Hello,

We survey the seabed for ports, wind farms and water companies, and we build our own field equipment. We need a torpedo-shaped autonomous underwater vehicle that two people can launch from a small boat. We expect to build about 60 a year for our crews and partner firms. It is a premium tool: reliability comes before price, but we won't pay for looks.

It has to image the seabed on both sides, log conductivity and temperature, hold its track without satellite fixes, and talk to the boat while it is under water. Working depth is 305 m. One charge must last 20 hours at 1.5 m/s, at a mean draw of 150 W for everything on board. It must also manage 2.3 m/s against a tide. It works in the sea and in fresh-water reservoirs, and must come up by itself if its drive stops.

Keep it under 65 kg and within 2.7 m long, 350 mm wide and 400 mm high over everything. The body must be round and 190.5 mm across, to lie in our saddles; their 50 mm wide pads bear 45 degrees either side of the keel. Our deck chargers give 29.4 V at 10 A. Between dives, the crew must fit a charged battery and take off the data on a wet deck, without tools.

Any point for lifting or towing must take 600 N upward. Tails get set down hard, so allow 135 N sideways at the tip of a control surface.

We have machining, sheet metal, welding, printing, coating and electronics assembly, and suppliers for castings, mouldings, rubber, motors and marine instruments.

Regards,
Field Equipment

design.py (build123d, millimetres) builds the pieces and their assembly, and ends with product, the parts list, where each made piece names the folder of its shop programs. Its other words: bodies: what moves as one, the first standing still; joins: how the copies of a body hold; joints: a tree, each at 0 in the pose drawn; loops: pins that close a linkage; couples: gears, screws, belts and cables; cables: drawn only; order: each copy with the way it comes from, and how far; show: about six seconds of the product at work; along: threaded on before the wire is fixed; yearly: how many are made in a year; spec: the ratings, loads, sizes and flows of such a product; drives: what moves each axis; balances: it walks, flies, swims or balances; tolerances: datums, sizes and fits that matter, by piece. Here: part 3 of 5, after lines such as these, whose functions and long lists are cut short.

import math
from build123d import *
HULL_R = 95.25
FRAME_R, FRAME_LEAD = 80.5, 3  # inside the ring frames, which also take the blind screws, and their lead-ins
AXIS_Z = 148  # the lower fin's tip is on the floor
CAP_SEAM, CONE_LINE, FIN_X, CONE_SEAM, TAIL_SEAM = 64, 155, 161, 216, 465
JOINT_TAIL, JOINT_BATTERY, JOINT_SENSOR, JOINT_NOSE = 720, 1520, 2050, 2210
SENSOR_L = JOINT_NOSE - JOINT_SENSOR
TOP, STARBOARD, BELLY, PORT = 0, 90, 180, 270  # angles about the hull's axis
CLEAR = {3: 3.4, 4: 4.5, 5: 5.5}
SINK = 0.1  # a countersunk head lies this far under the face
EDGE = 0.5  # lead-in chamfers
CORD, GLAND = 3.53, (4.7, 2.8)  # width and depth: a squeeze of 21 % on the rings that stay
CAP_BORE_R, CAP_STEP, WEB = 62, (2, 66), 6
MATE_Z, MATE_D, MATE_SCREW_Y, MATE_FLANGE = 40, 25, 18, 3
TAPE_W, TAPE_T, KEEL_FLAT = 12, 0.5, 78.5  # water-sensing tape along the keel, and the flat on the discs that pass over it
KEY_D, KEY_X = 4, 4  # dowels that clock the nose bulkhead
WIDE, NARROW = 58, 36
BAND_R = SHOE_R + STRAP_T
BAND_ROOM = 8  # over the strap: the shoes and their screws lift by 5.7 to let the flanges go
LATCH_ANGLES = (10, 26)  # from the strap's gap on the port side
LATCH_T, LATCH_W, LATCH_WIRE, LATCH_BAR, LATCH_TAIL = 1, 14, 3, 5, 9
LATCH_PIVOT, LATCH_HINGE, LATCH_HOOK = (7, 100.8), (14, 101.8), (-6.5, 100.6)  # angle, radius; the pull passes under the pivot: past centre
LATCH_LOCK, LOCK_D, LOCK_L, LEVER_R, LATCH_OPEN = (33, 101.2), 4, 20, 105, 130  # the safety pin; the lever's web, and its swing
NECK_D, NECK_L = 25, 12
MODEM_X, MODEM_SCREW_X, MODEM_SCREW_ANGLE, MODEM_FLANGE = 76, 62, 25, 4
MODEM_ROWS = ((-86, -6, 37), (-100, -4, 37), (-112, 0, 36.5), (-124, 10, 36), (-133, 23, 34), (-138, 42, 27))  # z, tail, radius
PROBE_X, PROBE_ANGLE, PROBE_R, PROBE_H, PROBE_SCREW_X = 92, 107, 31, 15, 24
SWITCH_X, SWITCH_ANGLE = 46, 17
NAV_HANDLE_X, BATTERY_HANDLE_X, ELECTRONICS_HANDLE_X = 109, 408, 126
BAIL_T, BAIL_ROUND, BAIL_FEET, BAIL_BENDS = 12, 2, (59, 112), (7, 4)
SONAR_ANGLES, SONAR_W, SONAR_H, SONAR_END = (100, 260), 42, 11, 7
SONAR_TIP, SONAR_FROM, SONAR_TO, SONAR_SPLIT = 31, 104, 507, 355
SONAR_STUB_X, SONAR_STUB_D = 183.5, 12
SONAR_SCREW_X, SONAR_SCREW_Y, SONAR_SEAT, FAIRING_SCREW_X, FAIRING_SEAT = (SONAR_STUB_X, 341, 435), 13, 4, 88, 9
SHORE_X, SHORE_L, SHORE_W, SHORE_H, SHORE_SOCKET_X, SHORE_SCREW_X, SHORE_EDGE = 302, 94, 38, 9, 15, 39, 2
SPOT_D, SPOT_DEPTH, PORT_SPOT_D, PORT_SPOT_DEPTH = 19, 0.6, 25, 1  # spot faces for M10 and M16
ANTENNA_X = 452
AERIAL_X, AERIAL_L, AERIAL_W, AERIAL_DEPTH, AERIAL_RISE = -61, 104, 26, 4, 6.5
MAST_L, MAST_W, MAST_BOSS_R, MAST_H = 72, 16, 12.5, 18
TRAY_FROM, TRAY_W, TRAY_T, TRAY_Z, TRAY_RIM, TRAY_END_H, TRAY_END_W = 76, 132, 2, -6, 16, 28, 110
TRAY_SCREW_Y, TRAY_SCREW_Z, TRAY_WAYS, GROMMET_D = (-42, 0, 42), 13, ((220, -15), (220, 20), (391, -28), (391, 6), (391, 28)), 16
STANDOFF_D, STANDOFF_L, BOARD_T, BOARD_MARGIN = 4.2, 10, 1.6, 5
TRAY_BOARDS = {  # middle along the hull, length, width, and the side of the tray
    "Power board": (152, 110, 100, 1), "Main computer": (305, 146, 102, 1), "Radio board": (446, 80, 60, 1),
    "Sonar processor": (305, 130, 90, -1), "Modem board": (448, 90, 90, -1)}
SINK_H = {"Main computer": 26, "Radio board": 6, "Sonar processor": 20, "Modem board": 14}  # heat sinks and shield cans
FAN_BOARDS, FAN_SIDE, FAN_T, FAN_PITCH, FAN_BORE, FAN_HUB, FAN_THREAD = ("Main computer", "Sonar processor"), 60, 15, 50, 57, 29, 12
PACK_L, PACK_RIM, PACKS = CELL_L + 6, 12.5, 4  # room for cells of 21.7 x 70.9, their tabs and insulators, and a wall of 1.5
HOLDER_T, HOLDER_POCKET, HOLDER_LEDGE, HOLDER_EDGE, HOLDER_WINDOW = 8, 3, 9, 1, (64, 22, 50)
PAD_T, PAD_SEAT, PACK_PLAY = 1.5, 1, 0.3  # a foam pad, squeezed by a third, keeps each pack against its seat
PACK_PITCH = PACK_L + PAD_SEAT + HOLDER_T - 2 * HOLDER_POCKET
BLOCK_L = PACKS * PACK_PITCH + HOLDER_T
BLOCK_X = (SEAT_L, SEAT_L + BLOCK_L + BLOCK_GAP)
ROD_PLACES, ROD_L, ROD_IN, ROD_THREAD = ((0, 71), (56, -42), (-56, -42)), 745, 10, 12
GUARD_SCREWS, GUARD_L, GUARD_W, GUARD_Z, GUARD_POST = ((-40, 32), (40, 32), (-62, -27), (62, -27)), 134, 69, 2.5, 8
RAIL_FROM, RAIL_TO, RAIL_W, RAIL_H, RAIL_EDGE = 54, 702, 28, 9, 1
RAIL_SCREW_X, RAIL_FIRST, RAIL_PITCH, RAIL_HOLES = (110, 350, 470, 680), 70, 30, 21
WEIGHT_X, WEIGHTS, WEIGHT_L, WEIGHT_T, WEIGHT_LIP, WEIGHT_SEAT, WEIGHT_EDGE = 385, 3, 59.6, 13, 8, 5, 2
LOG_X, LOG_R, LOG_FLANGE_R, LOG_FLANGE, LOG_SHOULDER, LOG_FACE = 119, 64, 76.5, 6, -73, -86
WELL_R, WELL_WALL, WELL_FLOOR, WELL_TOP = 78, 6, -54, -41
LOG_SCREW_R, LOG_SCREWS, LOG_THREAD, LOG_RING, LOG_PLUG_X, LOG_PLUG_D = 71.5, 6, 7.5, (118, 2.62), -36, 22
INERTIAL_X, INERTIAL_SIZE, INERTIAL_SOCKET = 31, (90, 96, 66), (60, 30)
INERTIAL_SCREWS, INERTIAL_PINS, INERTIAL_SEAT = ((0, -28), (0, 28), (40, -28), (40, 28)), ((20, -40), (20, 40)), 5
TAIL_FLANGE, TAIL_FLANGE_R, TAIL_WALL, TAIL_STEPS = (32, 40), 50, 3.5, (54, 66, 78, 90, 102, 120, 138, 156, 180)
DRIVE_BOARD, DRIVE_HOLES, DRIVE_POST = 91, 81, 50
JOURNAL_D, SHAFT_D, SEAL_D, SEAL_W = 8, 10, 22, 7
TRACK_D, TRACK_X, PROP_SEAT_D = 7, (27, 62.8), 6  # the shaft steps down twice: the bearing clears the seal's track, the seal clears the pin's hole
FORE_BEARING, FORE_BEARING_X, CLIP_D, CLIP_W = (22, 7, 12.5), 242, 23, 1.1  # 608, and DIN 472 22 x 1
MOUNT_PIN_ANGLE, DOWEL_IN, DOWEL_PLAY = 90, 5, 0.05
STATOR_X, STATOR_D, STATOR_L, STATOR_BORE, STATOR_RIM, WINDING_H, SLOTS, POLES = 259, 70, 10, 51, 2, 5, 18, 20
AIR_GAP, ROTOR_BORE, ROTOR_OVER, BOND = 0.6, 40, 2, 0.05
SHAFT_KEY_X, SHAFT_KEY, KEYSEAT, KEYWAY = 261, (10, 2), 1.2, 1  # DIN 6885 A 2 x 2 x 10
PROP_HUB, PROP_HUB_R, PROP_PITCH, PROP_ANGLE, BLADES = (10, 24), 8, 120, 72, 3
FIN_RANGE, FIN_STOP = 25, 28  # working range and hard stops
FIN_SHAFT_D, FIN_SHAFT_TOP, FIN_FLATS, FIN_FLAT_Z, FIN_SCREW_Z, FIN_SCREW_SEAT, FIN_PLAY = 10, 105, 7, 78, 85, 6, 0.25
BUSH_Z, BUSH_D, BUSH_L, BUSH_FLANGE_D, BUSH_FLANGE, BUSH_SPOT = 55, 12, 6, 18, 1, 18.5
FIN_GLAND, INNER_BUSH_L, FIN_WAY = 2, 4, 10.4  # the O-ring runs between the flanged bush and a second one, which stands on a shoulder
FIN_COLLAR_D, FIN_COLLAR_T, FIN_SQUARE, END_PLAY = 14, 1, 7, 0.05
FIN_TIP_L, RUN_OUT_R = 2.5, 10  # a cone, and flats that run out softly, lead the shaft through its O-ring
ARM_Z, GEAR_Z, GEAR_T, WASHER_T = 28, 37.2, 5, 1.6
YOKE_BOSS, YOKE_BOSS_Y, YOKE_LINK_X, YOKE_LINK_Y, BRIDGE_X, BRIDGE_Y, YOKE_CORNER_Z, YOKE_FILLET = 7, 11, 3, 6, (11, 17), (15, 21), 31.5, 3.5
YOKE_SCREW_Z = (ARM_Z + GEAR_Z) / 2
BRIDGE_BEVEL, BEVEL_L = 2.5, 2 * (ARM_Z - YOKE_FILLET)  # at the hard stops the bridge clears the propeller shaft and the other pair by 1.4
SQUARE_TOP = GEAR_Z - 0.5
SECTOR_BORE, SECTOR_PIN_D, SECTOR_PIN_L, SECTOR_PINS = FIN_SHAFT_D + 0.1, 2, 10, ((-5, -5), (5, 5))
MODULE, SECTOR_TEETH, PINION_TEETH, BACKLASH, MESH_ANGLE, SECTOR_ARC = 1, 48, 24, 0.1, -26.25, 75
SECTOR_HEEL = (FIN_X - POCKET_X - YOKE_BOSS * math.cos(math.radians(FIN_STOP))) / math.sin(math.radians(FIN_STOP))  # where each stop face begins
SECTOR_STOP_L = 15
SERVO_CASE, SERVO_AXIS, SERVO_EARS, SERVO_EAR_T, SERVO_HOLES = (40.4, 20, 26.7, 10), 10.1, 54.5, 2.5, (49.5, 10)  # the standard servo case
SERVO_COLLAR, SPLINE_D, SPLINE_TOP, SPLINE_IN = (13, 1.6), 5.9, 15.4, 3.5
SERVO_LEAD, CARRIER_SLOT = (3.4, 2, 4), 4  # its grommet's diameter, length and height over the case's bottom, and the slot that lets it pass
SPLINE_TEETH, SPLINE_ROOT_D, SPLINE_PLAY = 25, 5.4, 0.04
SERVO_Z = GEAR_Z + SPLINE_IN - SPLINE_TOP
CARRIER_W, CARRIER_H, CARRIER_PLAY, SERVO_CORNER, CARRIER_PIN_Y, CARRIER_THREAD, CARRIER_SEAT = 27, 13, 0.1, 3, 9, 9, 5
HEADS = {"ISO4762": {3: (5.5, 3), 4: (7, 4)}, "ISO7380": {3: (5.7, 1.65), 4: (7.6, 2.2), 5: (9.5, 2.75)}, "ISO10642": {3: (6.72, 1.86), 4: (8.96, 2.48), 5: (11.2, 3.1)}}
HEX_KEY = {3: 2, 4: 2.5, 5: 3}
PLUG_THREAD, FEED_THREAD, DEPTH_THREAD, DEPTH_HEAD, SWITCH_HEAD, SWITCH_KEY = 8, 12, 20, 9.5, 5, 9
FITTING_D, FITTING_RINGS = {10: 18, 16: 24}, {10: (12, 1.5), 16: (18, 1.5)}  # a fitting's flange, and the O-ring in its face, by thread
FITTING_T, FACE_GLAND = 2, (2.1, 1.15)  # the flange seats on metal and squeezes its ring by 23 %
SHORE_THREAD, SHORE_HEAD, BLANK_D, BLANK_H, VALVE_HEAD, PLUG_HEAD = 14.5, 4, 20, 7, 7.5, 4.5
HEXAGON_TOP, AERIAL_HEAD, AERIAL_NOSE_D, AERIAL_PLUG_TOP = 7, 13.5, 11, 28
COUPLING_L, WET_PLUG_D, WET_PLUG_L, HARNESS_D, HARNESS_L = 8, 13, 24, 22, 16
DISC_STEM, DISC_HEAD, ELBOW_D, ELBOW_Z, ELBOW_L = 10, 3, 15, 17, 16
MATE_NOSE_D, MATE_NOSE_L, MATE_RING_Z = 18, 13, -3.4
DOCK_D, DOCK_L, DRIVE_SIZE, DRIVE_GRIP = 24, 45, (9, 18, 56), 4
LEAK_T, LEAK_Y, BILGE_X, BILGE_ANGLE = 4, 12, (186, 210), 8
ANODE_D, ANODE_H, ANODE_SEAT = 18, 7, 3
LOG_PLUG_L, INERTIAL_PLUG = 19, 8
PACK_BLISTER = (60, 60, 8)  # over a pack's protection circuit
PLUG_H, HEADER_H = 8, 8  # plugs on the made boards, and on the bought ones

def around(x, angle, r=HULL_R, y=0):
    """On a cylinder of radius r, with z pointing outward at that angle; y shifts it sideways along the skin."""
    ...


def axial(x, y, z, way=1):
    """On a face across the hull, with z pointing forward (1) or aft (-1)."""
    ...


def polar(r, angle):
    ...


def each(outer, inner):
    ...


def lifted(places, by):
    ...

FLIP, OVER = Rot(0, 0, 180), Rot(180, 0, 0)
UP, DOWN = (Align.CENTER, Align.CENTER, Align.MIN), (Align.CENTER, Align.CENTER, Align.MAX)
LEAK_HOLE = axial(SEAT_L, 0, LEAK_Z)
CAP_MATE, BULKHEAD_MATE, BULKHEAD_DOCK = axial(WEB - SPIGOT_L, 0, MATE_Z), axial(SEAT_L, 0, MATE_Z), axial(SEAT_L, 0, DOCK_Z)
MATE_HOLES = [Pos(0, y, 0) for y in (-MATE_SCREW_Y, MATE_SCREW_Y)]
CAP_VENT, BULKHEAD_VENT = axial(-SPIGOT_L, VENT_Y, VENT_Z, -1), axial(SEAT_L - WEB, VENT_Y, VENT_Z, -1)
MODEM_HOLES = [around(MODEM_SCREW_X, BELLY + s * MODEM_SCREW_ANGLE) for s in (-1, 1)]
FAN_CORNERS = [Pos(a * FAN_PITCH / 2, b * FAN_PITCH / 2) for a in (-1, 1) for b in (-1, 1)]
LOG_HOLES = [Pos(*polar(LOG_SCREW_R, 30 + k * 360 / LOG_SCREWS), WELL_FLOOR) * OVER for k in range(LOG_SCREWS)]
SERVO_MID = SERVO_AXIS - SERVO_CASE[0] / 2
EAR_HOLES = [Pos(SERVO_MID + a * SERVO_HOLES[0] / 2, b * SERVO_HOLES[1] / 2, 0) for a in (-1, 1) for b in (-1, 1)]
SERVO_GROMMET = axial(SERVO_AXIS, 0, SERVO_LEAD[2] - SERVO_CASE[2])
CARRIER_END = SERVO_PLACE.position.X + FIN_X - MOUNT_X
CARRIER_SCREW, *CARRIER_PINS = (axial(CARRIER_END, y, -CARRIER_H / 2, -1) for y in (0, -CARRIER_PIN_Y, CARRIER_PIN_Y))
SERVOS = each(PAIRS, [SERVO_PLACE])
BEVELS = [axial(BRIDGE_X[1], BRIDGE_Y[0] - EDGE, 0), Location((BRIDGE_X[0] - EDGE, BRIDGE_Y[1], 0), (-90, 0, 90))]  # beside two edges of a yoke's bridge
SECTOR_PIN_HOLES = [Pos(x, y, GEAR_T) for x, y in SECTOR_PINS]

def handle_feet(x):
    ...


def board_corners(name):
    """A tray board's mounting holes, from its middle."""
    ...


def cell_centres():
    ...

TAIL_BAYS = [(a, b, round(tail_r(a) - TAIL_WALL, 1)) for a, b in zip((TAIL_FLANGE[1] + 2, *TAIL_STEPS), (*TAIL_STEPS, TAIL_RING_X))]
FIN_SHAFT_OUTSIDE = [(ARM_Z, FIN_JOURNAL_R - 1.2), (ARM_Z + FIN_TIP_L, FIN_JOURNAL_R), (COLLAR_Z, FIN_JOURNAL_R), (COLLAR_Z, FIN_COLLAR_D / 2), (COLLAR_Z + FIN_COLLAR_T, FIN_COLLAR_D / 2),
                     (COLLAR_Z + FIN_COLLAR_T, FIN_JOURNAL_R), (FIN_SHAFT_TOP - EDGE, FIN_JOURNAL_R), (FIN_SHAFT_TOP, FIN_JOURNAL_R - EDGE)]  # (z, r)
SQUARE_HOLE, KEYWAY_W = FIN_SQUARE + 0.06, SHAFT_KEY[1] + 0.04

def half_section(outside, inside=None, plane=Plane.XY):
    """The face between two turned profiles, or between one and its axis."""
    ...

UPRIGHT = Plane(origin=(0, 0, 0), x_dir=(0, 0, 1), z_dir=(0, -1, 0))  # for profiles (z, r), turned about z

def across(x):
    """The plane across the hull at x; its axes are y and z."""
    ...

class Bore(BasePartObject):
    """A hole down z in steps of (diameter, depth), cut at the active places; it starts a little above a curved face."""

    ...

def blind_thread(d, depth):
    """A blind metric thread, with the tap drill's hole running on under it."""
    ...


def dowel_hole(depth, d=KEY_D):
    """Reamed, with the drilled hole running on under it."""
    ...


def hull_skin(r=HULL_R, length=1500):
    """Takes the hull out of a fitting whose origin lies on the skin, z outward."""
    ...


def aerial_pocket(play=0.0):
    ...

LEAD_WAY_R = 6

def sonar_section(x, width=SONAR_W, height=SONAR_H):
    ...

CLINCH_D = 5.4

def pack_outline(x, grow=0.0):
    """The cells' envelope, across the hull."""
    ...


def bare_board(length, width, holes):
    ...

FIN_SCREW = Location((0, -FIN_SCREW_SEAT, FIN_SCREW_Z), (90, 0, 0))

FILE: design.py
def make_fin_shaft():
    with BuildPart() as shaft:
        revolve(half_section(FIN_SHAFT_OUTSIDE, plane=UPRIGHT), Axis.Z)
        for side in (Plane.XZ, Plane.YZ):  # the square that carries the yoke
            with BuildSketch(side):
                with Locations(*[(s * (FIN_SQUARE / 2 + RUN_OUT_R), SQUARE_TOP - RUN_OUT_R) for s in (-1, 1)]):
                    SlotCenterToCenter(2 * RUN_OUT_R, 2 * RUN_OUT_R, rotation=90)
            extrude(amount=FIN_SHAFT_D, both=True, mode=Mode.SUBTRACT)
        with Locations(*[(0, s * (FIN_FLATS + FIN_SHAFT_D) / 2, FIN_FLAT_Z) for s in (-1, 1)]):  # the flats that turn the fin
            Box(FIN_SHAFT_D, FIN_SHAFT_D, FIN_SHAFT_TOP, align=UP, mode=Mode.SUBTRACT)
        with Locations(FIN_SCREW, axial(FIN_SHAFT_D / 2, 0, YOKE_SCREW_Z)):
            Bore((3, 2 * FIN_SHAFT_D))
    return shaft.part


def yoke_outline(x):
    """The C that passes round the propeller shaft."""
    upper = [(-YOKE_BOSS, ARM_Z), (-YOKE_BOSS, GEAR_Z), (YOKE_BOSS, GEAR_Z), (BRIDGE_Y[1], YOKE_CORNER_Z)]
    with BuildSketch(across(x)) as outline:
        Polygon(*[(y, -z) for y, z in upper], *reversed(upper), (BRIDGE_Y[0], ARM_Z), (BRIDGE_Y[0], -ARM_Z), align=None)
        fillet([v for v in outline.vertices() if abs(v.X - BRIDGE_Y[0]) < 0.01], YOKE_FILLET)
    return outline.sketch.face()

def make_yoke():
    """Joins opposite fin shafts. Its bridge lies ahead of the axis on the rudder and, turned round, aft of it on the elevator"""
    far = 3 * GEAR_Z
    with BuildPart() as yoke:
        extrude(yoke_outline(-YOKE_BOSS), YOKE_BOSS + BRIDGE_X[1], dir=(1, 0, 0))
        with Locations((YOKE_BOSS, YOKE_LINK_Y, 0)):
            Box(far, far, far, align=(Align.MIN, Align.MAX, Align.CENTER), mode=Mode.SUBTRACT)
        with Locations((YOKE_LINK_X, YOKE_BOSS_Y, 0)):
            Box(far, far, far, align=(Align.MAX, Align.MIN, Align.CENTER), mode=Mode.SUBTRACT)
        with Locations((BRIDGE_X[0], 0, 0)):
            Box(far, far, 2 * ARM_Z, align=(Align.MAX, Align.CENTER, Align.CENTER), mode=Mode.SUBTRACT)
        for place in BEVELS:
            with BuildSketch(Plane(place)):
                SlotCenterToCenter(BEVEL_L, 2 * (BRIDGE_BEVEL + EDGE))
            extrude(amount=-BRIDGE_BEVEL - EDGE / 2, taper=45, mode=Mode.SUBTRACT)
        Box(SQUARE_HOLE, SQUARE_HOLE, far, mode=Mode.SUBTRACT)
        with Locations(*[axial(YOKE_BOSS, 0, z) for z in (-YOKE_SCREW_Z, YOKE_SCREW_Z)]):
            Bore((CLEAR[3], 2 * YOKE_BOSS))
        with Locations(*lifted(SECTOR_PIN_HOLES, GEAR_Z - GEAR_T)):
            Bore((SECTOR_PIN_D, GEAR_Z - ARM_Z))
    return yoke.part


def tooth_gap(teeth):
    """One gap between involute teeth of 20 degrees, about the x axis."""
    pitch, pressure = MODULE * teeth / 2, math.radians(20)
    base, root = pitch * math.cos(pressure), pitch - 1.25 * MODULE
    involute = lambda r: math.tan(math.acos(min(base / r, 1))) - math.acos(min(base / r, 1))
    half = lambda r: math.degrees((math.pi * MODULE / 2 + BACKLASH) / (2 * pitch) + involute(r) - involute(pitch))
    start = max(base, root)
    flank = [polar(r, half(r)) for r in (start + (pitch + 1.2 * MODULE - start) * k / 4 for k in range(5))]
    low = polar(root, half(start))
    with BuildSketch() as gap:
        with BuildLine():
            for s in (1, -1):
                Spline(*[(x, s * y) for x, y in flank])
                if start > root:
                    Line((low[0], s * low[1]), (flank[0][0], s * flank[0][1]))
            Line(low, (low[0], -low[1]))
            Line(flank[-1], (flank[-1][0], -flank[-1][1]))
        make_face()
    return gap.sketch.face()


def sector_outline():
    """The blank; at each hard stop one of its two aft faces lies flat on the floor of the cone's pocket."""
    tip = MODULE * (SECTOR_TEETH / 2 + 1)
    ends = [polar(tip, MESH_ANGLE + s * SECTOR_ARC / 2) for s in (-1, 1)]
    dx, dy = polar(SECTOR_STOP_L, 90 - FIN_STOP)
    stop = [(dx - YOKE_BOSS, SECTOR_HEEL + dy), (-YOKE_BOSS, SECTOR_HEEL)]
    with BuildSketch() as outline:
        with BuildLine():
            Polyline(ends[1], *stop, *[(x, -y) for x, y in reversed(stop)], ends[0])
            RadiusArc(ends[0], ends[1], -tip)
        make_face()
    return outline.sketch.face()


def make_sector():
    """Pinned to its yoke on the bench."""
    step = 360 / SECTOR_TEETH
    with BuildPart() as sector:
        extrude(sector_outline(), GEAR_T, dir=(0, 0, 1))
        extrude([tooth_gap(SECTOR_TEETH).rotate(Axis.Z, MESH_ANGLE + k * step) for k in range(-6, 7)], GEAR_T, dir=(0, 0, 1), mode=Mode.SUBTRACT)
        for d, places in ((SECTOR_BORE, [Pos(0, 0, GEAR_T)]), (SECTOR_PIN_D, SECTOR_PIN_HOLES)):
            with Locations(*places):
                Bore((d, GEAR_T))
    return sector.part


PINION_R = MODULE * (PINION_TEETH / 2 + 1)


def serration(play=0.0):
    """The standard servo spline of 25 teeth."""
    return [polar(((SPLINE_D, SPLINE_ROOT_D)[k % 2] + play) / 2, k * 180 / SPLINE_TEETH) for k in range(2 * SPLINE_TEETH)]


def make_pinion():
    with BuildPart() as pinion:
        Cylinder(PINION_R, GEAR_T, align=(Align.CENTER, Align.CENTER, Align.MIN))
        extrude([tooth_gap(PINION_TEETH).rotate(Axis.Z, (k + 0.5) * 360 / PINION_TEETH) for k in range(PINION_TEETH)], GEAR_T, dir=(0, 0, 1), mode=Mode.SUBTRACT)
        with BuildSketch():
            Polygon(*serration(SPLINE_PLAY), align=None)
        extrude(amount=SPLINE_IN, mode=Mode.SUBTRACT)
        with Locations(OVER):
            Bore((CLEAR[3], GEAR_T))
    return pinion.part


def servo_outline(length, z, play=0.0):
    with BuildSketch(Plane.XY.offset(z)) as outline:
        with Locations((SERVO_MID, 0)):
            RectangleRounded(length + play, SERVO_CASE[1] + play, SERVO_CORNER + play / 2)
    return outline.sketch.face()


CARRIER_TIP = SERVO_MID + SERVO_EARS / 2 + 1.5


def make_servo_carrier():
    """Its window locates a servo, and two dowels locate it on the motor mount: together they hold the gears' centres; its origin is the servo's"""
    with BuildPart() as carrier:
        with Locations((CARRIER_END, 0, 0)):
            Box(CARRIER_TIP - CARRIER_END, CARRIER_W, CARRIER_H, align=(Align.MIN, Align.CENTER, Align.MAX))
        extrude(servo_outline(SERVO_CASE[0], -CARRIER_H, CARRIER_PLAY), CARRIER_H, mode=Mode.SUBTRACT)
        Box(CARRIER_TIP, CARRIER_SLOT, CARRIER_H, align=(Align.MIN, Align.CENTER, Align.MAX), mode=Mode.SUBTRACT)  # for the servo's lead
        with Locations(*EAR_HOLES):
            Bore((3, CARRIER_H))
        with Locations(CARRIER_SCREW):
            blind_thread(4, CARRIER_THREAD)
        with Locations(*CARRIER_PINS):
            dowel_hole(DOWEL_IN)
    return carrier.part


# ---------------------------------------------------------------- standard parts
def turned(outside, inside=None):
    """A round part about z from profiles of (z, r)."""
    with BuildPart() as part:
        revolve(half_section(outside, inside, UPRIGHT), Axis.Z)
    return part.part


def ring(bore, outside, height):
    return turned([(0, outside / 2), (height, outside / 2)], [(0, bore / 2), (height, bore / 2)])


def hexagon(flats, z):
    with BuildSketch(Plane.XY.offset(z)) as outline:
        RegularPolygon(flats / 2, 6, major_radius=False)
    return outline.sketch.face()


def shank(d, length):
    return [(-length, 0.38 * d), (0.12 * d - length, d / 2), (0, d / 2)]


def screw(standard, d, length):
    across_head, height = HEADS[standard][d]
    r, top = across_head / 2, height * (standard != "ISO10642")
    head = {"ISO4762": [(0, r), (0.9 * height, r), (height, 0.9 * r)], "ISO7380": [(0, r), (0.15 * height, r), (height, 0.45 * r, 1.2 * r)], "ISO10642": [(-height, d / 2), (0, r)]}
    with BuildPart() as part:
        add(turned(shank(d, length)[:2 + bool(top)] + head[standard]))
        extrude(hexagon(HEX_KEY[d] + 0.5 * (standard == "ISO4762"), top), -0.55 * height, mode=Mode.SUBTRACT)
    return part.part


def lock_nut(d, flats, height, collar):
    with BuildPart() as nut:
        extrude(hexagon(flats, 0), height)
        Cylinder(0.46 * flats, collar, align=UP)
        Cylinder(d / 2, collar, align=UP, mode=Mode.SUBTRACT)
    return nut.part


def dowel(d, length):
    return turned([(0, 0.4 * d), (0.1 * d, d / 2), (length - 0.1 * d, d / 2), (length, 0.4 * d)])


def grooved_pin(d, length, start):
    """Three rolled grooves over half its length raise the ridges that grip its hole."""
    with BuildPart() as pin:
        add(dowel(d, length))
        with Locations((0, 0, start * length)), PolarLocations(d / 2, 3):
            Box(0.15 * d, 0.15 * d, length / 2, align=UP, mode=Mode.SUBTRACT)
    return pin.part


def o_ring(bore, cord):
    return Torus((bore + cord) / 2, cord / 2)


def hexagon_post(length):
    with BuildPart() as post:
        extrude(hexagon(5.5, 0).rotate(Axis.Z, 30), length)
        add(turned([*shank(3, 6)[:2], (-0.75, 1.5), (-0.75, 1.2), (0, 1.2)]))
        with Locations((0, 0, length)):
            Bore((3, 6))
    return post.part


def make_clinch_nut():
    return turned([(-0.9, CLINCH_D / 2), (0, CLINCH_D / 2), (0, 3.95), (2, 3.95)], [(-0.9, 2), (2, 2)])


def make_grommet():
    """Pushed in from one side, until its conical lip springs out behind the sheet."""
    bore, waist, flange, lip = 6, GROMMET_D / 2, 10.5, 2
    outside = [(-TRAY_T - lip, waist - 0.6), (-TRAY_T, waist + 0.8), (-TRAY_T, waist), (0, waist), (0, flange), (lip, flange - 0.8)]
    return turned(outside, [(-TRAY_T - lip, bore + 0.4), (-TRAY_T, bore), (0, bore), (lip, bore + 0.4)])


def make_bush():
    low = BUSH_FLANGE - BUSH_L
    return turned([(low, BUSH_D / 2 - 0.45), (low + 0.8, BUSH_D / 2), (0, BUSH_D / 2), (0, BUSH_FLANGE_D / 2), (BUSH_FLANGE, BUSH_FLANGE_D / 2)],
                  [(low, FIN_SHAFT_D / 2), (BUSH_FLANGE - 0.3, FIN_SHAFT_D / 2), (BUSH_FLANGE, FIN_SHAFT_D / 2 + 0.3)])


def make_inner_bush():
    return turned([(0, BUSH_D / 2 - 0.3), (0.6, BUSH_D / 2), (INNER_BUSH_L, BUSH_D / 2)], [(0, FIN_SHAFT_D / 2), (INNER_BUSH_L - 0.2, FIN_SHAFT_D / 2), (INNER_BUSH_L, FIN_SHAFT_D / 2 + 0.2)])


def make_shaft_seal():
    """Its lip opens toward +z, the sea."""
    r, outer = TRACK_D / 2, SEAL_D / 2
    rim = [(0, outer - 0.5), (0.7, outer), (SEAL_W - 0.7, outer), (SEAL_W, outer - 0.5), (SEAL_W, outer - 1.8), (2, outer - 2), (2, r + 2), (SEAL_W - 0.4, r + 2.4)]
    return turned(rim, [(0, r + 1.5), (2, r + 1.4), (5, r), (SEAL_W - 0.4, r + 1.6)])


def make_circlip():
    with BuildPart() as clip:
        with BuildSketch():
            Circle(CLIP_D / 2)
            with Locations((0, -0.5)):
                Circle(CLIP_D / 2 - 2, mode=Mode.SUBTRACT)
            with Locations((-4.5, -8.2), (4.5, -8.2)):  # lugs for the pliers
                Circle(2)
                Circle(1, mode=Mode.SUBTRACT)
            Rectangle(5.1, CLIP_D, align=(Align.CENTER, Align.MAX), mode=Mode.SUBTRACT)
        extrude(amount=1)
    return clip.part


def make_key():
    with BuildPart() as key:
        with BuildSketch():
            SlotOverall(*SHAFT_KEY)
        extrude(amount=SHAFT_KEY[1])
    return key.part


def face_gland(d):
    """The groove under a fitting's flange; the sea presses its ring against the inner wall."""
    bore = FITTING_RINGS[d][0]
    with BuildPart(mode=Mode.PRIVATE) as gland:
        Cylinder(bore / 2 + FACE_GLAND[0], FACE_GLAND[1], align=UP)
        Cylinder(bore / 2, FACE_GLAND[1], align=UP, mode=Mode.SUBTRACT)
    return gland.part


def make_relief_valve():
    """Lets a venting cell's gas out of the battery, in the vehicle or off it, and takes the vacuum test's hose"""
    r = FITTING_D[16] / 2
    with BuildPart() as valve:
        add(turned([*shank(16, FEED_THREAD), (0, r), (VALVE_HEAD - 2, r), (VALVE_HEAD, r - 2)], [(-FEED_THREAD, 5), (0, 5), (0, 0), (VALVE_HEAD, 0)]))
        add(face_gland(16), mode=Mode.SUBTRACT)
        extrude(hexagon(6, VALVE_HEAD), -4, mode=Mode.SUBTRACT)
        with Locations((0, 0, VALVE_HEAD)), PolarLocations(r - 4.5, 6):  # outlets
            Bore((4.5, 3))
    return valve.part


def make_anode():
    return turned([(0, ANODE_D / 2), (ANODE_H, ANODE_D / 2 - 1.5)], [(0, CLEAR[4] / 2), (ANODE_SEAT, CLEAR[4] / 2), (ANODE_SEAT, 4), (ANODE_H, 4)])


def make_vent_plug():
    r = FITTING_D[10] / 2
    with BuildPart() as plug:
        add(turned([*shank(10, PLUG_THREAD), (0, r), (PLUG_HEAD - 1, r), (PLUG_HEAD, r - 1)]))
        add(face_gland(10), mode=Mode.SUBTRACT)
        extrude(hexagon(5, PLUG_HEAD), -5, mode=Mode.SUBTRACT)
    return plug.part


def fitting(thread, height, nose=11):
    """A bulkhead fitting with an M10 x 1 stem, a flange with its O-ring's groove, a hexagon and a round nose."""
    r = FITTING_D[10] / 2
    with BuildPart() as body:
        add(turned([*shank(10, thread), (0, r), (FITTING_T, r), (FITTING_T, nose / 2), (height - 1, nose / 2), (height, nose / 2 - 1)]))
        add(face_gland(10), mode=Mode.SUBTRACT)
        extrude(hexagon(13, FITTING_T), min(height, HEXAGON_TOP) - FITTING_T)
    return body.part


def make_fan():
    """Blows down between a heat sink's fins, and keeps the air moving along the hull's wall"""
    middle, span = (FAN_BORE + FAN_HUB) / 4, (FAN_BORE - FAN_HUB) / 2
    with BuildPart() as fan:
        with BuildSketch():
            RectangleRounded(FAN_SIDE, FAN_SIDE, 4)
            Circle(FAN_BORE / 2, mode=Mode.SUBTRACT)
            with Locations(*FAN_CORNERS):
                Circle(4.3 / 2, mode=Mode.SUBTRACT)
        extrude(amount=FAN_T)
        Cylinder(FAN_HUB / 2, FAN_T - 0.5, align=UP)
        with PolarLocations(middle, 3):  # struts
            Box(span + 1.5, 3.8, 2.4, align=UP)
        with Locations((0, 0, 0.6 * FAN_T)), PolarLocations(middle - 1.5, 7):  # blades
            Box(span + 0.5, 14, 1, rotation=(40, 0, 0))
    return fan.part


# ---------------------------------------------------------------- motor and servos
def make_stator_stack():
    with BuildPart() as stack:
        add(ring(STATOR_BORE, STATOR_D, STATOR_L))
        with PolarLocations(STATOR_BORE / 2, SLOTS):
            Box(2.4, 1.2, STATOR_L, align=UP, mode=Mode.SUBTRACT)
    return stack.part


COIL_R = (STATOR_BORE / 2 + 1.3, STATOR_D / 2 - STATOR_RIM)
COIL_TOP, LEAD_L = STATOR_L + WINDING_H, 15
PHASE_PLACES = [polar(sum(COIL_R) / 2, 180 + (k + 0.5) * 360 / SLOTS) for k in (-1, 0, 1)]


def make_stator_windings():
    with BuildPart() as windings:
        with Locations((0, 0, -WINDING_H), (0, 0, STATOR_L)):
            add(ring(2 * COIL_R[0], 2 * COIL_R[1], WINDING_H))
        ends = windings.edges().filter_by(GeomType.CIRCLE).group_by(Axis.Z)
        chamfer(ends[0] + ends[-1], 0.3 * WINDING_H)
        with Locations((0, 0, -WINDING_H), (0, 0, COIL_TOP)), PolarLocations(sum(COIL_R) / 2, SLOTS):
            Box(2 * WINDING_H, 1, 1.5 * WINDING_H, mode=Mode.SUBTRACT)
    return windings.part


def make_stator_leads():
    """The three phase leads' roots, and the Hall sensors' board."""
    with BuildPart() as leads:
        with Locations((0, 0, COIL_TOP)):
            add(ring(STATOR_BORE + 0.8, sum(COIL_R) + 4, 1.2))
            Box(STATOR_D, STATOR_D, 3, align=(Align.MAX, Align.CENTER, Align.CENTER), mode=Mode.SUBTRACT)
            with Locations((sum(COIL_R) / 2, 0)):
                Box(2.4, 7, 2.5, align=UP)
            with Locations(*PHASE_PLACES):
                Cylinder(0.9, LEAD_L, align=UP)
        with Locations((0, 0, STATOR_L + 0.2)), PolarLocations(STATOR_BORE / 2 + 0.65, 3, -240 / POLES, 720 / POLES):
            Box(1, 2.8, WINDING_H + 0.8, align=UP)
    return leads.part


def make_rotor():
    outer = STATOR_BORE / 2 - AIR_GAP
    with BuildPart() as rotor:
        with Locations((0, 0, -ROTOR_OVER)):
            add(ring(ROTOR_BORE, 2 * outer, STATOR_L + 2 * ROTOR_OVER))
            with PolarLocations(outer, POLES):
                Box(5, 0.5, STATOR_L + 2 * ROTOR_OVER, align=UP, mode=Mode.SUBTRACT)
    return rotor.part


def make_servo_case():
    length, _, below, above = SERVO_CASE
    with BuildPart() as case:
        extrude(servo_outline(length, -below), below + above)
        extrude(servo_outline(SERVO_EARS, 0), SERVO_EAR_T)
        with Locations(*lifted(EAR_HOLES, SERVO_EAR_T)):
            Bore((CLEAR[3], SERVO_EAR_T), above=0)
        with Locations((0, 0, above)):
            Cylinder(SERVO_COLLAR[0] / 2, SERVO_COLLAR[1], align=UP)
        with Locations((0, 0, above + SERVO_COLLAR[1])):
            Bore((SPLINE_D + 0.4, 2))
        with Locations(SERVO_GROMMET):
            Cylinder(SERVO_LEAD[0] / 2, SERVO_LEAD[1], align=UP)
    return case.part


def make_servo_output():
    low = SERVO_CASE[3] + SERVO_COLLAR[1] - 2
    with BuildPart() as output:
        with BuildSketch(Plane.XY.offset(low)):
            Polygon(*serration(), align=None, rotation=MESH_ANGLE)
        extrude(amount=SPLINE_TOP - low)
        with Locations((0, 0, SPLINE_TOP)):
            Bore((3, SPLINE_TOP - low - 1))
    return output.part


# ---------------------------------------------------------------- band latches; about the hull's axis, with the strap's gap on top
def on_band(angle, r):
    """(y, z) of a point at that angle from the top."""
    return polar(r, 90 + angle)


def arc_plate(start, end, r0, r1, x0, x1):
    plane = Plane.XY.rotated((90 + start, 0, 0))
    with BuildPart(mode=Mode.PRIVATE) as plate:
        revolve(half_section([(x0, r1), (x1, r1)], [(x0, r0), (x1, r0)], plane), Axis.X, end - start)
    return plate.part


LATCH_R, LATCH_SIDE = BAND_R + LATCH_T, LATCH_W / 2
LEVER_SIDE, PIVOT_D, PIVOT_BOSS = LATCH_SIDE + 0.2 + LATCH_T, 3, 6
PIVOT_PLACE, HINGE_PLACE, HOOK_PLACE, LOCK_PLACE = (axial(0, *on_band(*place)) for place in (LATCH_PIVOT, LATCH_HINGE, LATCH_HOOK, LATCH_LOCK))


def make_latch_base():
    """Two round ears carry the lever; it shuts onto two more, which take the safety pin."""
    pivot, lock = LATCH_PIVOT[0], LATCH_LOCK[0]
    with BuildPart() as base:
        add(arc_plate(pivot - 3, lock + 3, BAND_R, LATCH_R, -LATCH_SIDE, LATCH_SIDE))
        for s in (-1, 1):
            ear = sorted((s * LATCH_SIDE, s * (LATCH_SIDE - LATCH_T)))
            add(arc_plate(pivot - 1.5, pivot + 1.5, LATCH_R, LATCH_PIVOT[1], *ear))
            add(arc_plate(lock - 3, lock + 3, LATCH_R, LEVER_R, *ear))
            with Locations(axial(s * (LATCH_SIDE - LATCH_T), *on_band(*LATCH_PIVOT), s)):
                Cylinder(PIVOT_BOSS / 2, LATCH_T, align=UP)
                Cylinder(PIVOT_D / 2, LEVER_SIDE - LATCH_SIDE + LATCH_T, align=UP)
        with Locations(*[around(0, a, LATCH_R) for a in LATCH_ANGLES]):
            Bore((CLEAR[3], 2 * LATCH_T))
        with Locations(LOCK_PLACE):
            Cylinder((LOCK_D + 0.1) / 2, LATCH_W, mode=Mode.SUBTRACT)
    return base.part


def make_latch_lever():
    """Its web begins over the pivot and its cheeks are round there, so that it swings clear of the base."""
    start, end = LATCH_PIVOT[0], LATCH_LOCK[0] + 6
    with BuildPart() as lever:
        add(arc_plate(start, end, LATCH_R + 0.3, LEVER_R + LATCH_T, -LEVER_SIDE, LEVER_SIDE))
        with Locations(PIVOT_PLACE):
            Cylinder(PIVOT_BOSS / 2, 2 * LEVER_SIDE)
        add(arc_plate(start - 3, end + 1, LATCH_R, LEVER_R, LATCH_T - LEVER_SIDE, LEVER_SIDE - LATCH_T), mode=Mode.SUBTRACT)
        for d, place in ((PIVOT_D, PIVOT_PLACE), (LATCH_BAR, HINGE_PLACE), (LOCK_D, LOCK_PLACE)):
            with Locations(place):
                Cylinder((d + 0.1) / 2, 2 * LEVER_SIDE, mode=Mode.SUBTRACT)
        with Locations(*[around(0, a, LEVER_R + LATCH_T) for a in LATCH_ANGLES]):  # the screws go in through these
            Bore((6.5, 2 * LATCH_T))
    return lever.part


def make_latch_pin():
    """Locks the shut lever to the base; the sprung ball at its tip is drawn pushed in"""
    with BuildPart() as pin:
        add(turned([*shank(LOCK_D, LOCK_L), (0, 3.5), (1.5, 3.5), (2.5, 2.2), (5, 2.2), (6, 3.5), (7, 3.5)]))
        with Locations(axial(LOCK_D / 2, 0, 2.4 - LOCK_L)):
            Bore((2, 1))
        with Locations((LOCK_D / 2 - 0.9, 0, 2.4 - LOCK_L)):
            Sphere(0.9)
    return pin.part


def make_latch_bail():
    """A U-bolt through the lever's cross bar; its four nuts set the band's pull, by 4 either way."""
    side, hinge, hook = LEVER_SIDE + 3.5, Vector(0, *on_band(*LATCH_HINGE)), Vector(0, *on_band(*LATCH_HOOK))
    legs, span = Plane(hinge, (1, 0, 0), hook - hinge), (hook - hinge).length
    with BuildPart() as bail:
        with BuildLine() as wire:
            FilletPolyline(*[legs.from_local_coords((s * side, 0, z)) for s, z in ((1, -LATCH_TAIL), (1, span), (-1, span), (-1, -LATCH_TAIL))], radius=LATCH_WIRE + 1)
        with BuildSketch(legs.offset(-LATCH_TAIL)):
            with Locations((side, 0)):
                Circle(LATCH_WIRE / 2)
        sweep(path=wire.line)
        with Locations(axial(0, hinge.Y, hinge.Z)):
            Cylinder(LATCH_BAR / 2, 2 * side + 7)
        for s in (-1, 1):
            with BuildSketch(legs.offset(s * (LATCH_BAR / 2 - 0.4))):
                with Locations((-side, 0), (side, 0)):
                    RegularPolygon(5.5 / 2, 6, major_radius=False)
            extrude(amount=2.4 * s)
    return bail.part


def make_latch_keeper():
    angle, r = LATCH_HOOK
    touch = angle + math.degrees(LATCH_WIRE / 2 / r)
    with BuildPart() as keeper:
        add(arc_plate(-30, touch + 1.2, BAND_R, LATCH_R, -LATCH_SIDE, LATCH_SIDE))
        add(arc_plate(touch, touch + 1.2, LATCH_R, r + LATCH_WIRE / 2 + LATCH_T, 2 - LATCH_SIDE, LATCH_SIDE - 2))
        add(arc_plate(angle - 0.3, touch, r + LATCH_WIRE / 2, r + LATCH_WIRE / 2 + LATCH_T, 2 - LATCH_SIDE, LATCH_SIDE - 2))
        with Locations(*[around(0, -a, LATCH_R) for a in LATCH_ANGLES]):
            Bore((CLEAR[3], 2 * LATCH_T))
    return keeper.part


# ---------------------------------------------------------------- connectors, sensors and cells
def keyed_insert(z, play=0.0):
    with BuildSketch(Plane.XY.offset(z)) as outline:
        Circle(6 - play)
        with Locations((1 + play, 0)):
            Rectangle(12, 14, mode=Mode.INTERSECT)
    return outline.sketch.face()


def panel_unit(body_l=0):
    """Its flange lies on the dry side of a web, and its barrel seals in the web's bore; its back is a keyed M18 socket for the harness"""
    r, groove, back = MATE_D / 2 - 0.1, (MATE_RING_Z - 1.35, MATE_RING_Z + 1.35), MATE_FLANGE + body_l + COUPLING_L
    with BuildPart() as body:
        with BuildSketch():
            SlotOverall(2 * MATE_SCREW_Y + 10, MATE_D + 4, rotation=90)
        extrude(amount=MATE_FLANGE)
        Cylinder(DOCK_D / 2, MATE_FLANGE + body_l, align=UP)
        Cylinder(18 / 2, back, align=UP)
        extrude(keyed_insert(back), -5, mode=Mode.SUBTRACT)
        add(turned([(-WEB, r), (groove[0], r), (groove[0], r - 1.5), (groove[1], r - 1.5), (groove[1], r), (0, r)]))
        with Locations(*lifted(MATE_HOLES, MATE_FLANGE)):
            Bore((CLEAR[3] + 0.4, MATE_FLANGE))
    return body.part


def coupling(d, outside, length):
    """A cable plug whose coupling nut has a thread of d"""
    return turned([(0, outside / 2), (length - 1, outside / 2), (length, outside / 2 - 1)], [(0, d / 2), (COUPLING_L + 1, d / 2), (COUPLING_L + 1, 0), (length, 0)])


def make_harness_plug():
    with BuildPart() as plug:
        add(coupling(18, HARNESS_D, HARNESS_L))
        extrude(keyed_insert(COUPLING_L + 1, 0.1), -5)
    return plug.part


def make_disc_socket():
    with BuildPart() as socket:
        add(turned([*shank(12, DISC_STEM)[:2], (DISC_HEAD + COUPLING_L - 1, 6), (DISC_HEAD + COUPLING_L, 5)]))
        extrude(hexagon(14, 0), DISC_HEAD)
    return socket.part


def make_angled_plug():
    with BuildPart() as plug:
        add(coupling(12, ELBOW_D, ELBOW_Z + 6))
        with Locations(axial(0, 0, ELBOW_Z)):
            Cylinder(4.5, ELBOW_L, align=UP)
    return plug.part


def make_aerial_plug():
    """Potted into the fin's lead way; its sleeve slides over the socket's nose"""
    seat, ceiling = AERIAL_HEAD - SPOT_DEPTH, MAST_H + 0.3
    mouth_z, r = seat - 5.5, AERIAL_NOSE_D / 2 + 0.1
    return turned([(mouth_z, r + 2), (ceiling, r + 2), (ceiling, LEAD_WAY_R - 0.1), (AERIAL_PLUG_TOP, LEAD_WAY_R - 0.1)], [(mouth_z, r + 1), (mouth_z + 1.5, r), (seat + 0.5, r), (seat + 0.5, 0), (AERIAL_PLUG_TOP, 0)])


def make_drive_dock():
    thick, wide, long = DRIVE_SIZE
    with BuildPart() as dock:
        add(panel_unit(DOCK_L))
        with Locations((0, 0, -WEB - DRIVE_GRIP)):
            Box(thick + 0.2, wide + 0.2, long, align=UP, mode=Mode.SUBTRACT)
    return dock.part


def make_data_drive():
    """A push lets it out of its dock."""
    with BuildPart() as drive:
        with BuildSketch(Plane.XY.offset(-WEB - DRIVE_GRIP)):
            RectangleRounded(*DRIVE_SIZE[:2], 2)
        extrude(amount=DRIVE_SIZE[2])
    return drive.part


def mate_half(plug):
    """The plug's nose enters the socket across the joint."""
    with BuildPart() as half:
        add(panel_unit())
        with Locations((0, 0, -WEB)):
            if plug:
                add(turned([(-MATE_NOSE_L, MATE_NOSE_D / 2 - 1.5), (2 - MATE_NOSE_L, MATE_NOSE_D / 2 - 0.2), (0, MATE_NOSE_D / 2 - 0.2)]))
            else:
                Cylinder(MATE_NOSE_D / 2, MATE_NOSE_L - WEB + 1, align=UP, mode=Mode.SUBTRACT)
    return half.part


def make_leak_probe():
    """Two gold combs by the lowest point of a module"""
    with BuildPart() as probe:
        Box(9, 2 * LEAK_Y + 8, LEAK_T, align=UP)
        with Locations((0, 0, LEAK_T)):
            Bore((CLEAR[3], LEAK_T))
    return probe.part


def make_bilge_probe():
    """Stuck into the tail hull's lowest bay, aft of the log's well, where a leak from any shaft's seal collects"""
    r = TAIL_BAYS[-1][2]
    return arc_plate(BELLY - BILGE_ANGLE, BELLY + BILGE_ANGLE, r - LEAK_T, r, *BILGE_X)


def leak_tape(keel):
    """Stuck along the keel through every bay, so that the first spoonful wets it at any pitch"""
    half = math.degrees(TAPE_W / 2 / HULL_R)
    with BuildPart() as tape:
        revolve(half_section(keel, [(x, r - TAPE_T) for x, r in keel], Plane.XY.rotated((90 + BELLY - half, 0, 0))), Axis.X, 2 * half)
    return tape.part


def flatted_head(stem_l, d, height, flats):
    """An M16 x 1.5 stem under a round head with two spanner flats."""
    with BuildPart() as body:
        add(turned([*shank(16, stem_l), (0, d / 2), (height - 0.8, d / 2), (height, d / 2 - 0.8)]))
        Box(2 * d, flats, 4 * stem_l, mode=Mode.INTERSECT)
    return body.part


def make_shore_socket():
    """Its contacts lie down in its stem, under the skin"""
    with BuildPart() as socket:
        add(flatted_head(SHORE_THREAD, FITTING_D[16], SHORE_HEAD, 22))
        Cylinder(FITTING_D[16] / 2, FITTING_T, align=UP)
        add(face_gland(16), mode=Mode.SUBTRACT)
        with Locations((0, 0, SHORE_HEAD)):
            Bore((12, COUPLING_L + 1))
    return socket.part


def make_blanking_plug():
    with BuildPart() as plug:
        add(turned([*shank(12, COUPLING_L), (0, BLANK_D / 2), (BLANK_H - 1.5, BLANK_D / 2), (BLANK_H, BLANK_D / 2 - 1.5)]))
        with Locations((0, 0, 1)), PolarLocations(BLANK_D / 2 + 0.8, 10):  # finger grips
            Cylinder(2, BLANK_H, align=UP, mode=Mode.SUBTRACT)
    return plug.part


def make_key_switch():
    """Its reed is shut until the key is in it: the key goes in to stop the vehicle, and stays on deck while it swims."""
    with BuildPart() as switch:
        add(flatted_head(FEED_THREAD, 20, SWITCH_HEAD, 18))
        with Locations((0, 0, SWITCH_HEAD)):
            Bore((6.1, SWITCH_KEY))
    return switch.part


def make_magnet_key():
    with BuildPart() as key:
        add(turned([(-SWITCH_KEY + 0.5, 2.5), (1 - SWITCH_KEY, 3), (0, 3), (0, 6), (2.5, 6), (4, 4), (SWITCH_KEY - 1, 4), (SWITCH_KEY, 3)]))
        with Locations(axial(4, 0, SWITCH_KEY - 3)):
            Bore((3.2, 8))
    return key.part


def make_water_probe():
    """A low dome; the sea runs through its conductivity cell."""
    skirt = HULL_R - math.sqrt(HULL_R**2 - PROBE_R**2)
    with BuildPart() as probe:
        add(turned([(-skirt - 1, PROBE_R), (3, PROBE_R), (PROBE_H, 8, 32), (PROBE_H, 0)], [(-skirt - 1, 0), (PROBE_H, 0)]))
        hull_skin()
        with Locations((0, 0, 1)):
            Cylinder(NECK_D / 2 - 0.2, NECK_L + 1, align=DOWN)
        with Locations(*[(s * PROBE_SCREW_X, 0, SONAR_SEAT) for s in (-1, 1)]):
            Bore((6.2, 0), (CLEAR[3], SONAR_SEAT + 1), above=PROBE_H)
        with Locations(axial(PROBE_R, 0, PROBE_H - 5)):
            Bore((4, 2 * PROBE_R))
    return probe.part


def teardrop(z, tail, r):
    with BuildSketch(Plane.XY.offset(z)) as section:
        with BuildLine():
            CenterArc((MODEM_X, 0), r, -90, 180)
            EllipticalCenterArc((MODEM_X, 0), MODEM_X - tail, r, start_angle=90, arc_size=180)
        make_face()
    return section.sketch.face()


def make_modem_transducer():
    """Hangs under the sensor section; its tail stands clear of the opened band."""
    with BuildPart() as boss:
        loft([teardrop(*row) for row in MODEM_ROWS])
        Cylinder(HULL_R, 4 * SENSOR_L, rotation=(0, 90, 0), mode=Mode.SUBTRACT)
        Cylinder(BAND_R + BAND_ROOM, NARROW + 6, rotation=(0, 90, 0), mode=Mode.SUBTRACT)
        add(arc_plate(BELLY - MODEM_SCREW_ANGLE - 5, BELLY + MODEM_SCREW_ANGLE + 5, HULL_R, HULL_R + MODEM_FLANGE, MODEM_SCREW_X - 9, MODEM_SCREW_X + 9))
        with Locations(around(MODEM_X, BELLY, HULL_R + 1)):
            Cylinder(NECK_D / 2 - 0.2, NECK_L + 1, align=DOWN)
        with Locations(*lifted(MODEM_HOLES, MODEM_FLANGE)):
            Bore((8.4, 0), (CLEAR[4], MODEM_FLANGE + 1), above=30)
    return boss.part


STUB_L, STUB_RING_Z = HULL_R - FRAME_R - 1, -7


def make_sonar_array():
    """900 and 1,800 kHz staves, end to end; its origin is on the skin at the hull's aft face."""
    seats = [Pos(x, s * SONAR_SCREW_Y, SONAR_SEAT - HULL_R + math.sqrt(HULL_R**2 - SONAR_SCREW_Y**2)) for x in SONAR_SCREW_X for s in (-1, 1)]
    with BuildPart() as array:
        extrude(sonar_section(SONAR_FROM), SONAR_TO - SONAR_FROM)
        fillet(array.edges().group_by(Axis.X)[-1], SONAR_END)
        extrude(sonar_section(SONAR_SPLIT, SONAR_W + 2, SONAR_H + 1) - sonar_section(SONAR_SPLIT, SONAR_W - 1.6, SONAR_H - 0.8), 1.2, mode=Mode.SUBTRACT)
        hull_skin()
        r = SONAR_STUB_D / 2 - 0.04
        with Locations((SONAR_STUB_X, 0, 0)):  # connector stub with its O-ring groove
            add(turned([(-STUB_L, r - 0.6), (1 - STUB_L, r), (STUB_RING_Z - 1, r), (STUB_RING_Z - 1, 4.8), (STUB_RING_Z + 1, 4.8), (STUB_RING_Z + 1, r), (1, r)]))
        with Locations(*seats):
            Bore((8.4, 0), (CLEAR[4], SONAR_SEAT + 2), above=SONAR_H)
    return array.part


def make_aerial_module():
    with BuildPart() as module:
        extrude(aerial_pocket(0.2), AERIAL_DEPTH + AERIAL_RISE - 0.3)
    return module.part


LOG_GLAND = (LOG_RING[0] / 2 - 0.2, LOG_RING[0] / 2 + 3.4, 2)

def make_log_housing():
    a, b, depth = LOG_GLAND
    with BuildPart() as housing:
        add(turned([(LOG_SHOULDER, LOG_R + 2), (WELL_FLOOR - LOG_FLANGE, LOG_R + 2), (WELL_FLOOR - LOG_FLANGE, LOG_FLANGE_R), (WELL_FLOOR, LOG_FLANGE_R)]))
        with Locations((0, 0, WELL_FLOOR - depth)):
            add(ring(2 * a, 2 * b, depth), mode=Mode.SUBTRACT)
        with Locations((LOG_PLUG_X, 0, WELL_FLOOR)):
            Cylinder(LOG_PLUG_D / 2 - 1, LOG_PLUG_L, align=UP)
        with Locations(*lifted(LOG_HOLES, LOG_FLANGE)):
            Bore((CLEAR[4], LOG_FLANGE))
    return housing.part


def make_log_face():
    return turned([(LOG_FACE, LOG_R - 3), (LOG_FACE + 3, LOG_R, 3), (LOG_SHOULDER, LOG_R)])


def make_inertial_unit():
    """Fibre-optic gyros and accelerometers in a finned case"""
    length, width, height = INERTIAL_SIZE
    with BuildPart() as unit:
        with BuildSketch(Plane.XY.offset(WELL_TOP)):
            with Locations((INERTIAL_X, 0)):
                RectangleRounded(length, width, 10)
        extrude(amount=height)
        chamfer(unit.edges().group_by(Axis.Z)[-1], 3)
        with Locations((INERTIAL_X, 0, WELL_TOP + height)), GridLocations(1, 10, 1, 7):
            Box(length, 4, 2, align=DOWN, mode=Mode.SUBTRACT)
        with Locations(*[(INERTIAL_SOCKET[0], s * INERTIAL_SOCKET[1], WELL_TOP + height - 2) for s in (-1, 1)]):  # on top, by the hull's mouth
            Cylinder(8, INERTIAL_PLUG + 2, align=UP)
        with Locations(*[Pos(x, y, WELL_TOP) * OVER for x, y in INERTIAL_SCREWS]):
            Bore((4, 10))
        with BuildSketch(Plane.XY.offset(WELL_TOP)):  # a hole and a slot for the dowels
            with Locations(INERTIAL_PINS[0]):
                Circle((KEY_D + 0.05) / 2)
            with Locations(INERTIAL_PINS[1]):
                SlotCenterToCenter(1, KEY_D + 0.05, rotation=90)
        extrude(amount=7, mode=Mode.SUBTRACT)
    return unit.part


PACK_TOP = cell_centres()[-1][1] + PACK_RIM


def make_cell_pack():
    """21 cells, their tabs and their protection in a flame-retardant case"""
    with BuildPart() as pack:
        extrude(pack_outline(0), PACK_L, dir=(1, 0, 0))
        with Locations((PACK_L / 2, 0, PACK_TOP)):
            Box(*PACK_BLISTER[:2], 2 * PACK_BLISTER[2])
    return pack.part


def bought_board(name):
    """A bought board: a header at each end, and its heat sink or shield can between them"""
    (_, length, width, _), block = TRAY_BOARDS[name], SINK_H[name]
    with BuildPart() as board:
        add(bare_board(length, width, board_corners(name)))
        with Locations(*[(s * (length / 2 - BOARD_MARGIN), 0, BOARD_T) for s in (-1, 1)]):
            Box(7, width - 24, HEADER_H, align=UP)
        with Locations((0, 0, BOARD_T)):
            Box(length - 44, width - 34, min(block, 5), align=UP)
            with GridLocations(1, (width - 36) / 8, 1, 9):
                Box(length - 44, 2, block, align=UP)
        if name in FAN_BOARDS:  # tapped posts for the fan
            with Locations(*lifted(FAN_CORNERS, BOARD_T + block)):
                Cylinder(4, block, align=DOWN)
                Bore((4, FAN_THREAD))
    return board.part


# ---------------------------------------------------------------- where every copy lies, with the hull's axis on z = 0
def at(x):
    return Pos(x, 0, 0)


def sunk(places):
    return lifted(places, -SINK)


def rings_at(place, starts, gland=GLAND):
    return [place * axial(x + gland[0] / 2, 0, 0) for x in starts]


LIFT = Pos(0, 0, AXIS_Z)
TAIL, NAV, BATTERY, ELECTRONICS, SENSOR, NOSE = (at(x) for x in (CONE_SEAM, TAIL_SEAM, JOINT_TAIL, JOINT_BATTERY, JOINT_SENSOR, JOINT_NOSE))
CAPS, BULKHEADS = [BATTERY, ELECTRONICS * FLIP], [BATTERY * FLIP, ELECTRONICS]
WELL, STATOR, SPIN = NAV * at(LOG_X), axial(STATOR_X, 0, 0), Rot(PROP_ANGLE, 0, 0)
PINIONS = each(SERVOS, [Location((0, 0, GEAR_Z - SERVO_Z), (0, 0, MESH_ANGLE))])
BANDS = {WIDE: [BATTERY, ELECTRONICS], NARROW: [SENSOR, NOSE]}
LATCHES = [p * Rot(PORT, 0, 0) for p in BANDS[WIDE] + BANDS[NARROW]]
HANDLE_X = (TAIL_SEAM + NAV_HANDLE_X, JOINT_TAIL + BATTERY_HANDLE_X, JOINT_BATTERY + ELECTRONICS_HANDLE_X)
FEET = [around(x, TOP) for x in (*(x for middle in HANDLE_X for x in handle_feet(middle)), *(JOINT_SENSOR + x for x in BAIL_FEET))]
MAST, GUARD, SWITCH = ELECTRONICS * around(ANTENNA_X, TOP), ELECTRONICS * around(SHORE_X, TOP), SENSOR * around(SWITCH_X, SWITCH_ANGLE)
PROBE, ARRAYS = SENSOR * around(PROBE_X, PROBE_ANGLE), [ELECTRONICS * around(0, a) for a in SONAR_ANGLES]
RAIL = BATTERY * around(0, BELLY)
WEIGHT_PLACES = [RAIL * Pos(WEIGHT_X + (k - (WEIGHTS - 1) / 2) * 2 * RAIL_PITCH, 0, RAIL_H) for k in range(WEIGHTS)]
WEIGHT_ENDS = [WEIGHT_PLACES[0] * at(-1.5 * RAIL_PITCH) * FLIP, WEIGHT_PLACES[-1] * at(1.5 * RAIL_PITCH)]
HOLDERS = [BATTERY * at(x + k * PACK_PITCH) for x in BLOCK_X for k in range(PACKS + 1)]
PACK_HOLDERS = HOLDERS[:PACKS] + HOLDERS[PACKS + 1:-1]  # those with a pack ahead of them
PADS = each(PACK_HOLDERS, [at(HOLDER_T - HOLDER_POCKET)])
PACK_PLACES, ROD_WAYS = each(PADS, [at(PAD_SEAT)]), [axial(0, y, z) for y, z in ROD_PLACES]
GUARD_SEATS = [BATTERY * at(x) * turn * Location(across(0)) * Pos(0, GUARD_Z, 0) for x, turn in ((BLOCK_X[0] + BLOCK_L, Rot()), (BLOCK_X[1], FLIP))]
GUARD_BOARDS = lifted(GUARD_SEATS, GUARD_POST)
DRIVE_PLACE = TAIL * axial(TAIL_FLANGE[1] + DRIVE_POST, 0, 0)
TRAY_SIDES = {1: Pos(0, 0, TRAY_Z), -1: Pos(0, 0, TRAY_Z + TRAY_T) * OVER}
BOARDS = {name: ELECTRONICS * at(x) * TRAY_SIDES[side] * Pos(0, 0, STANDOFF_L) for name, (x, _, _, side) in TRAY_BOARDS.items()}
TRAY_CORNERS = [BOARDS[name] * Pos(*corner) for name in TRAY_BOARDS for corner in board_corners(name)]
SOCKETS, PLUGS, DOCK = each(CAPS, [CAP_MATE]), each(BULKHEADS, [BULKHEAD_MATE]), ELECTRONICS * BULKHEAD_DOCK
PANEL_UNITS = [*SOCKETS, *PLUGS, DOCK]
LEAK_PROBES = each([BULKHEADS[0], CAPS[1], BULKHEADS[1]], [LEAK_HOLE])
VENTS = each(CAPS, [CAP_VENT]) + each(BULKHEADS, [BULKHEAD_VENT])
HARNESS = [*lifted(SOCKETS + PLUGS, MATE_FLANGE), *lifted([DOCK], MATE_FLANGE + DOCK_L)]
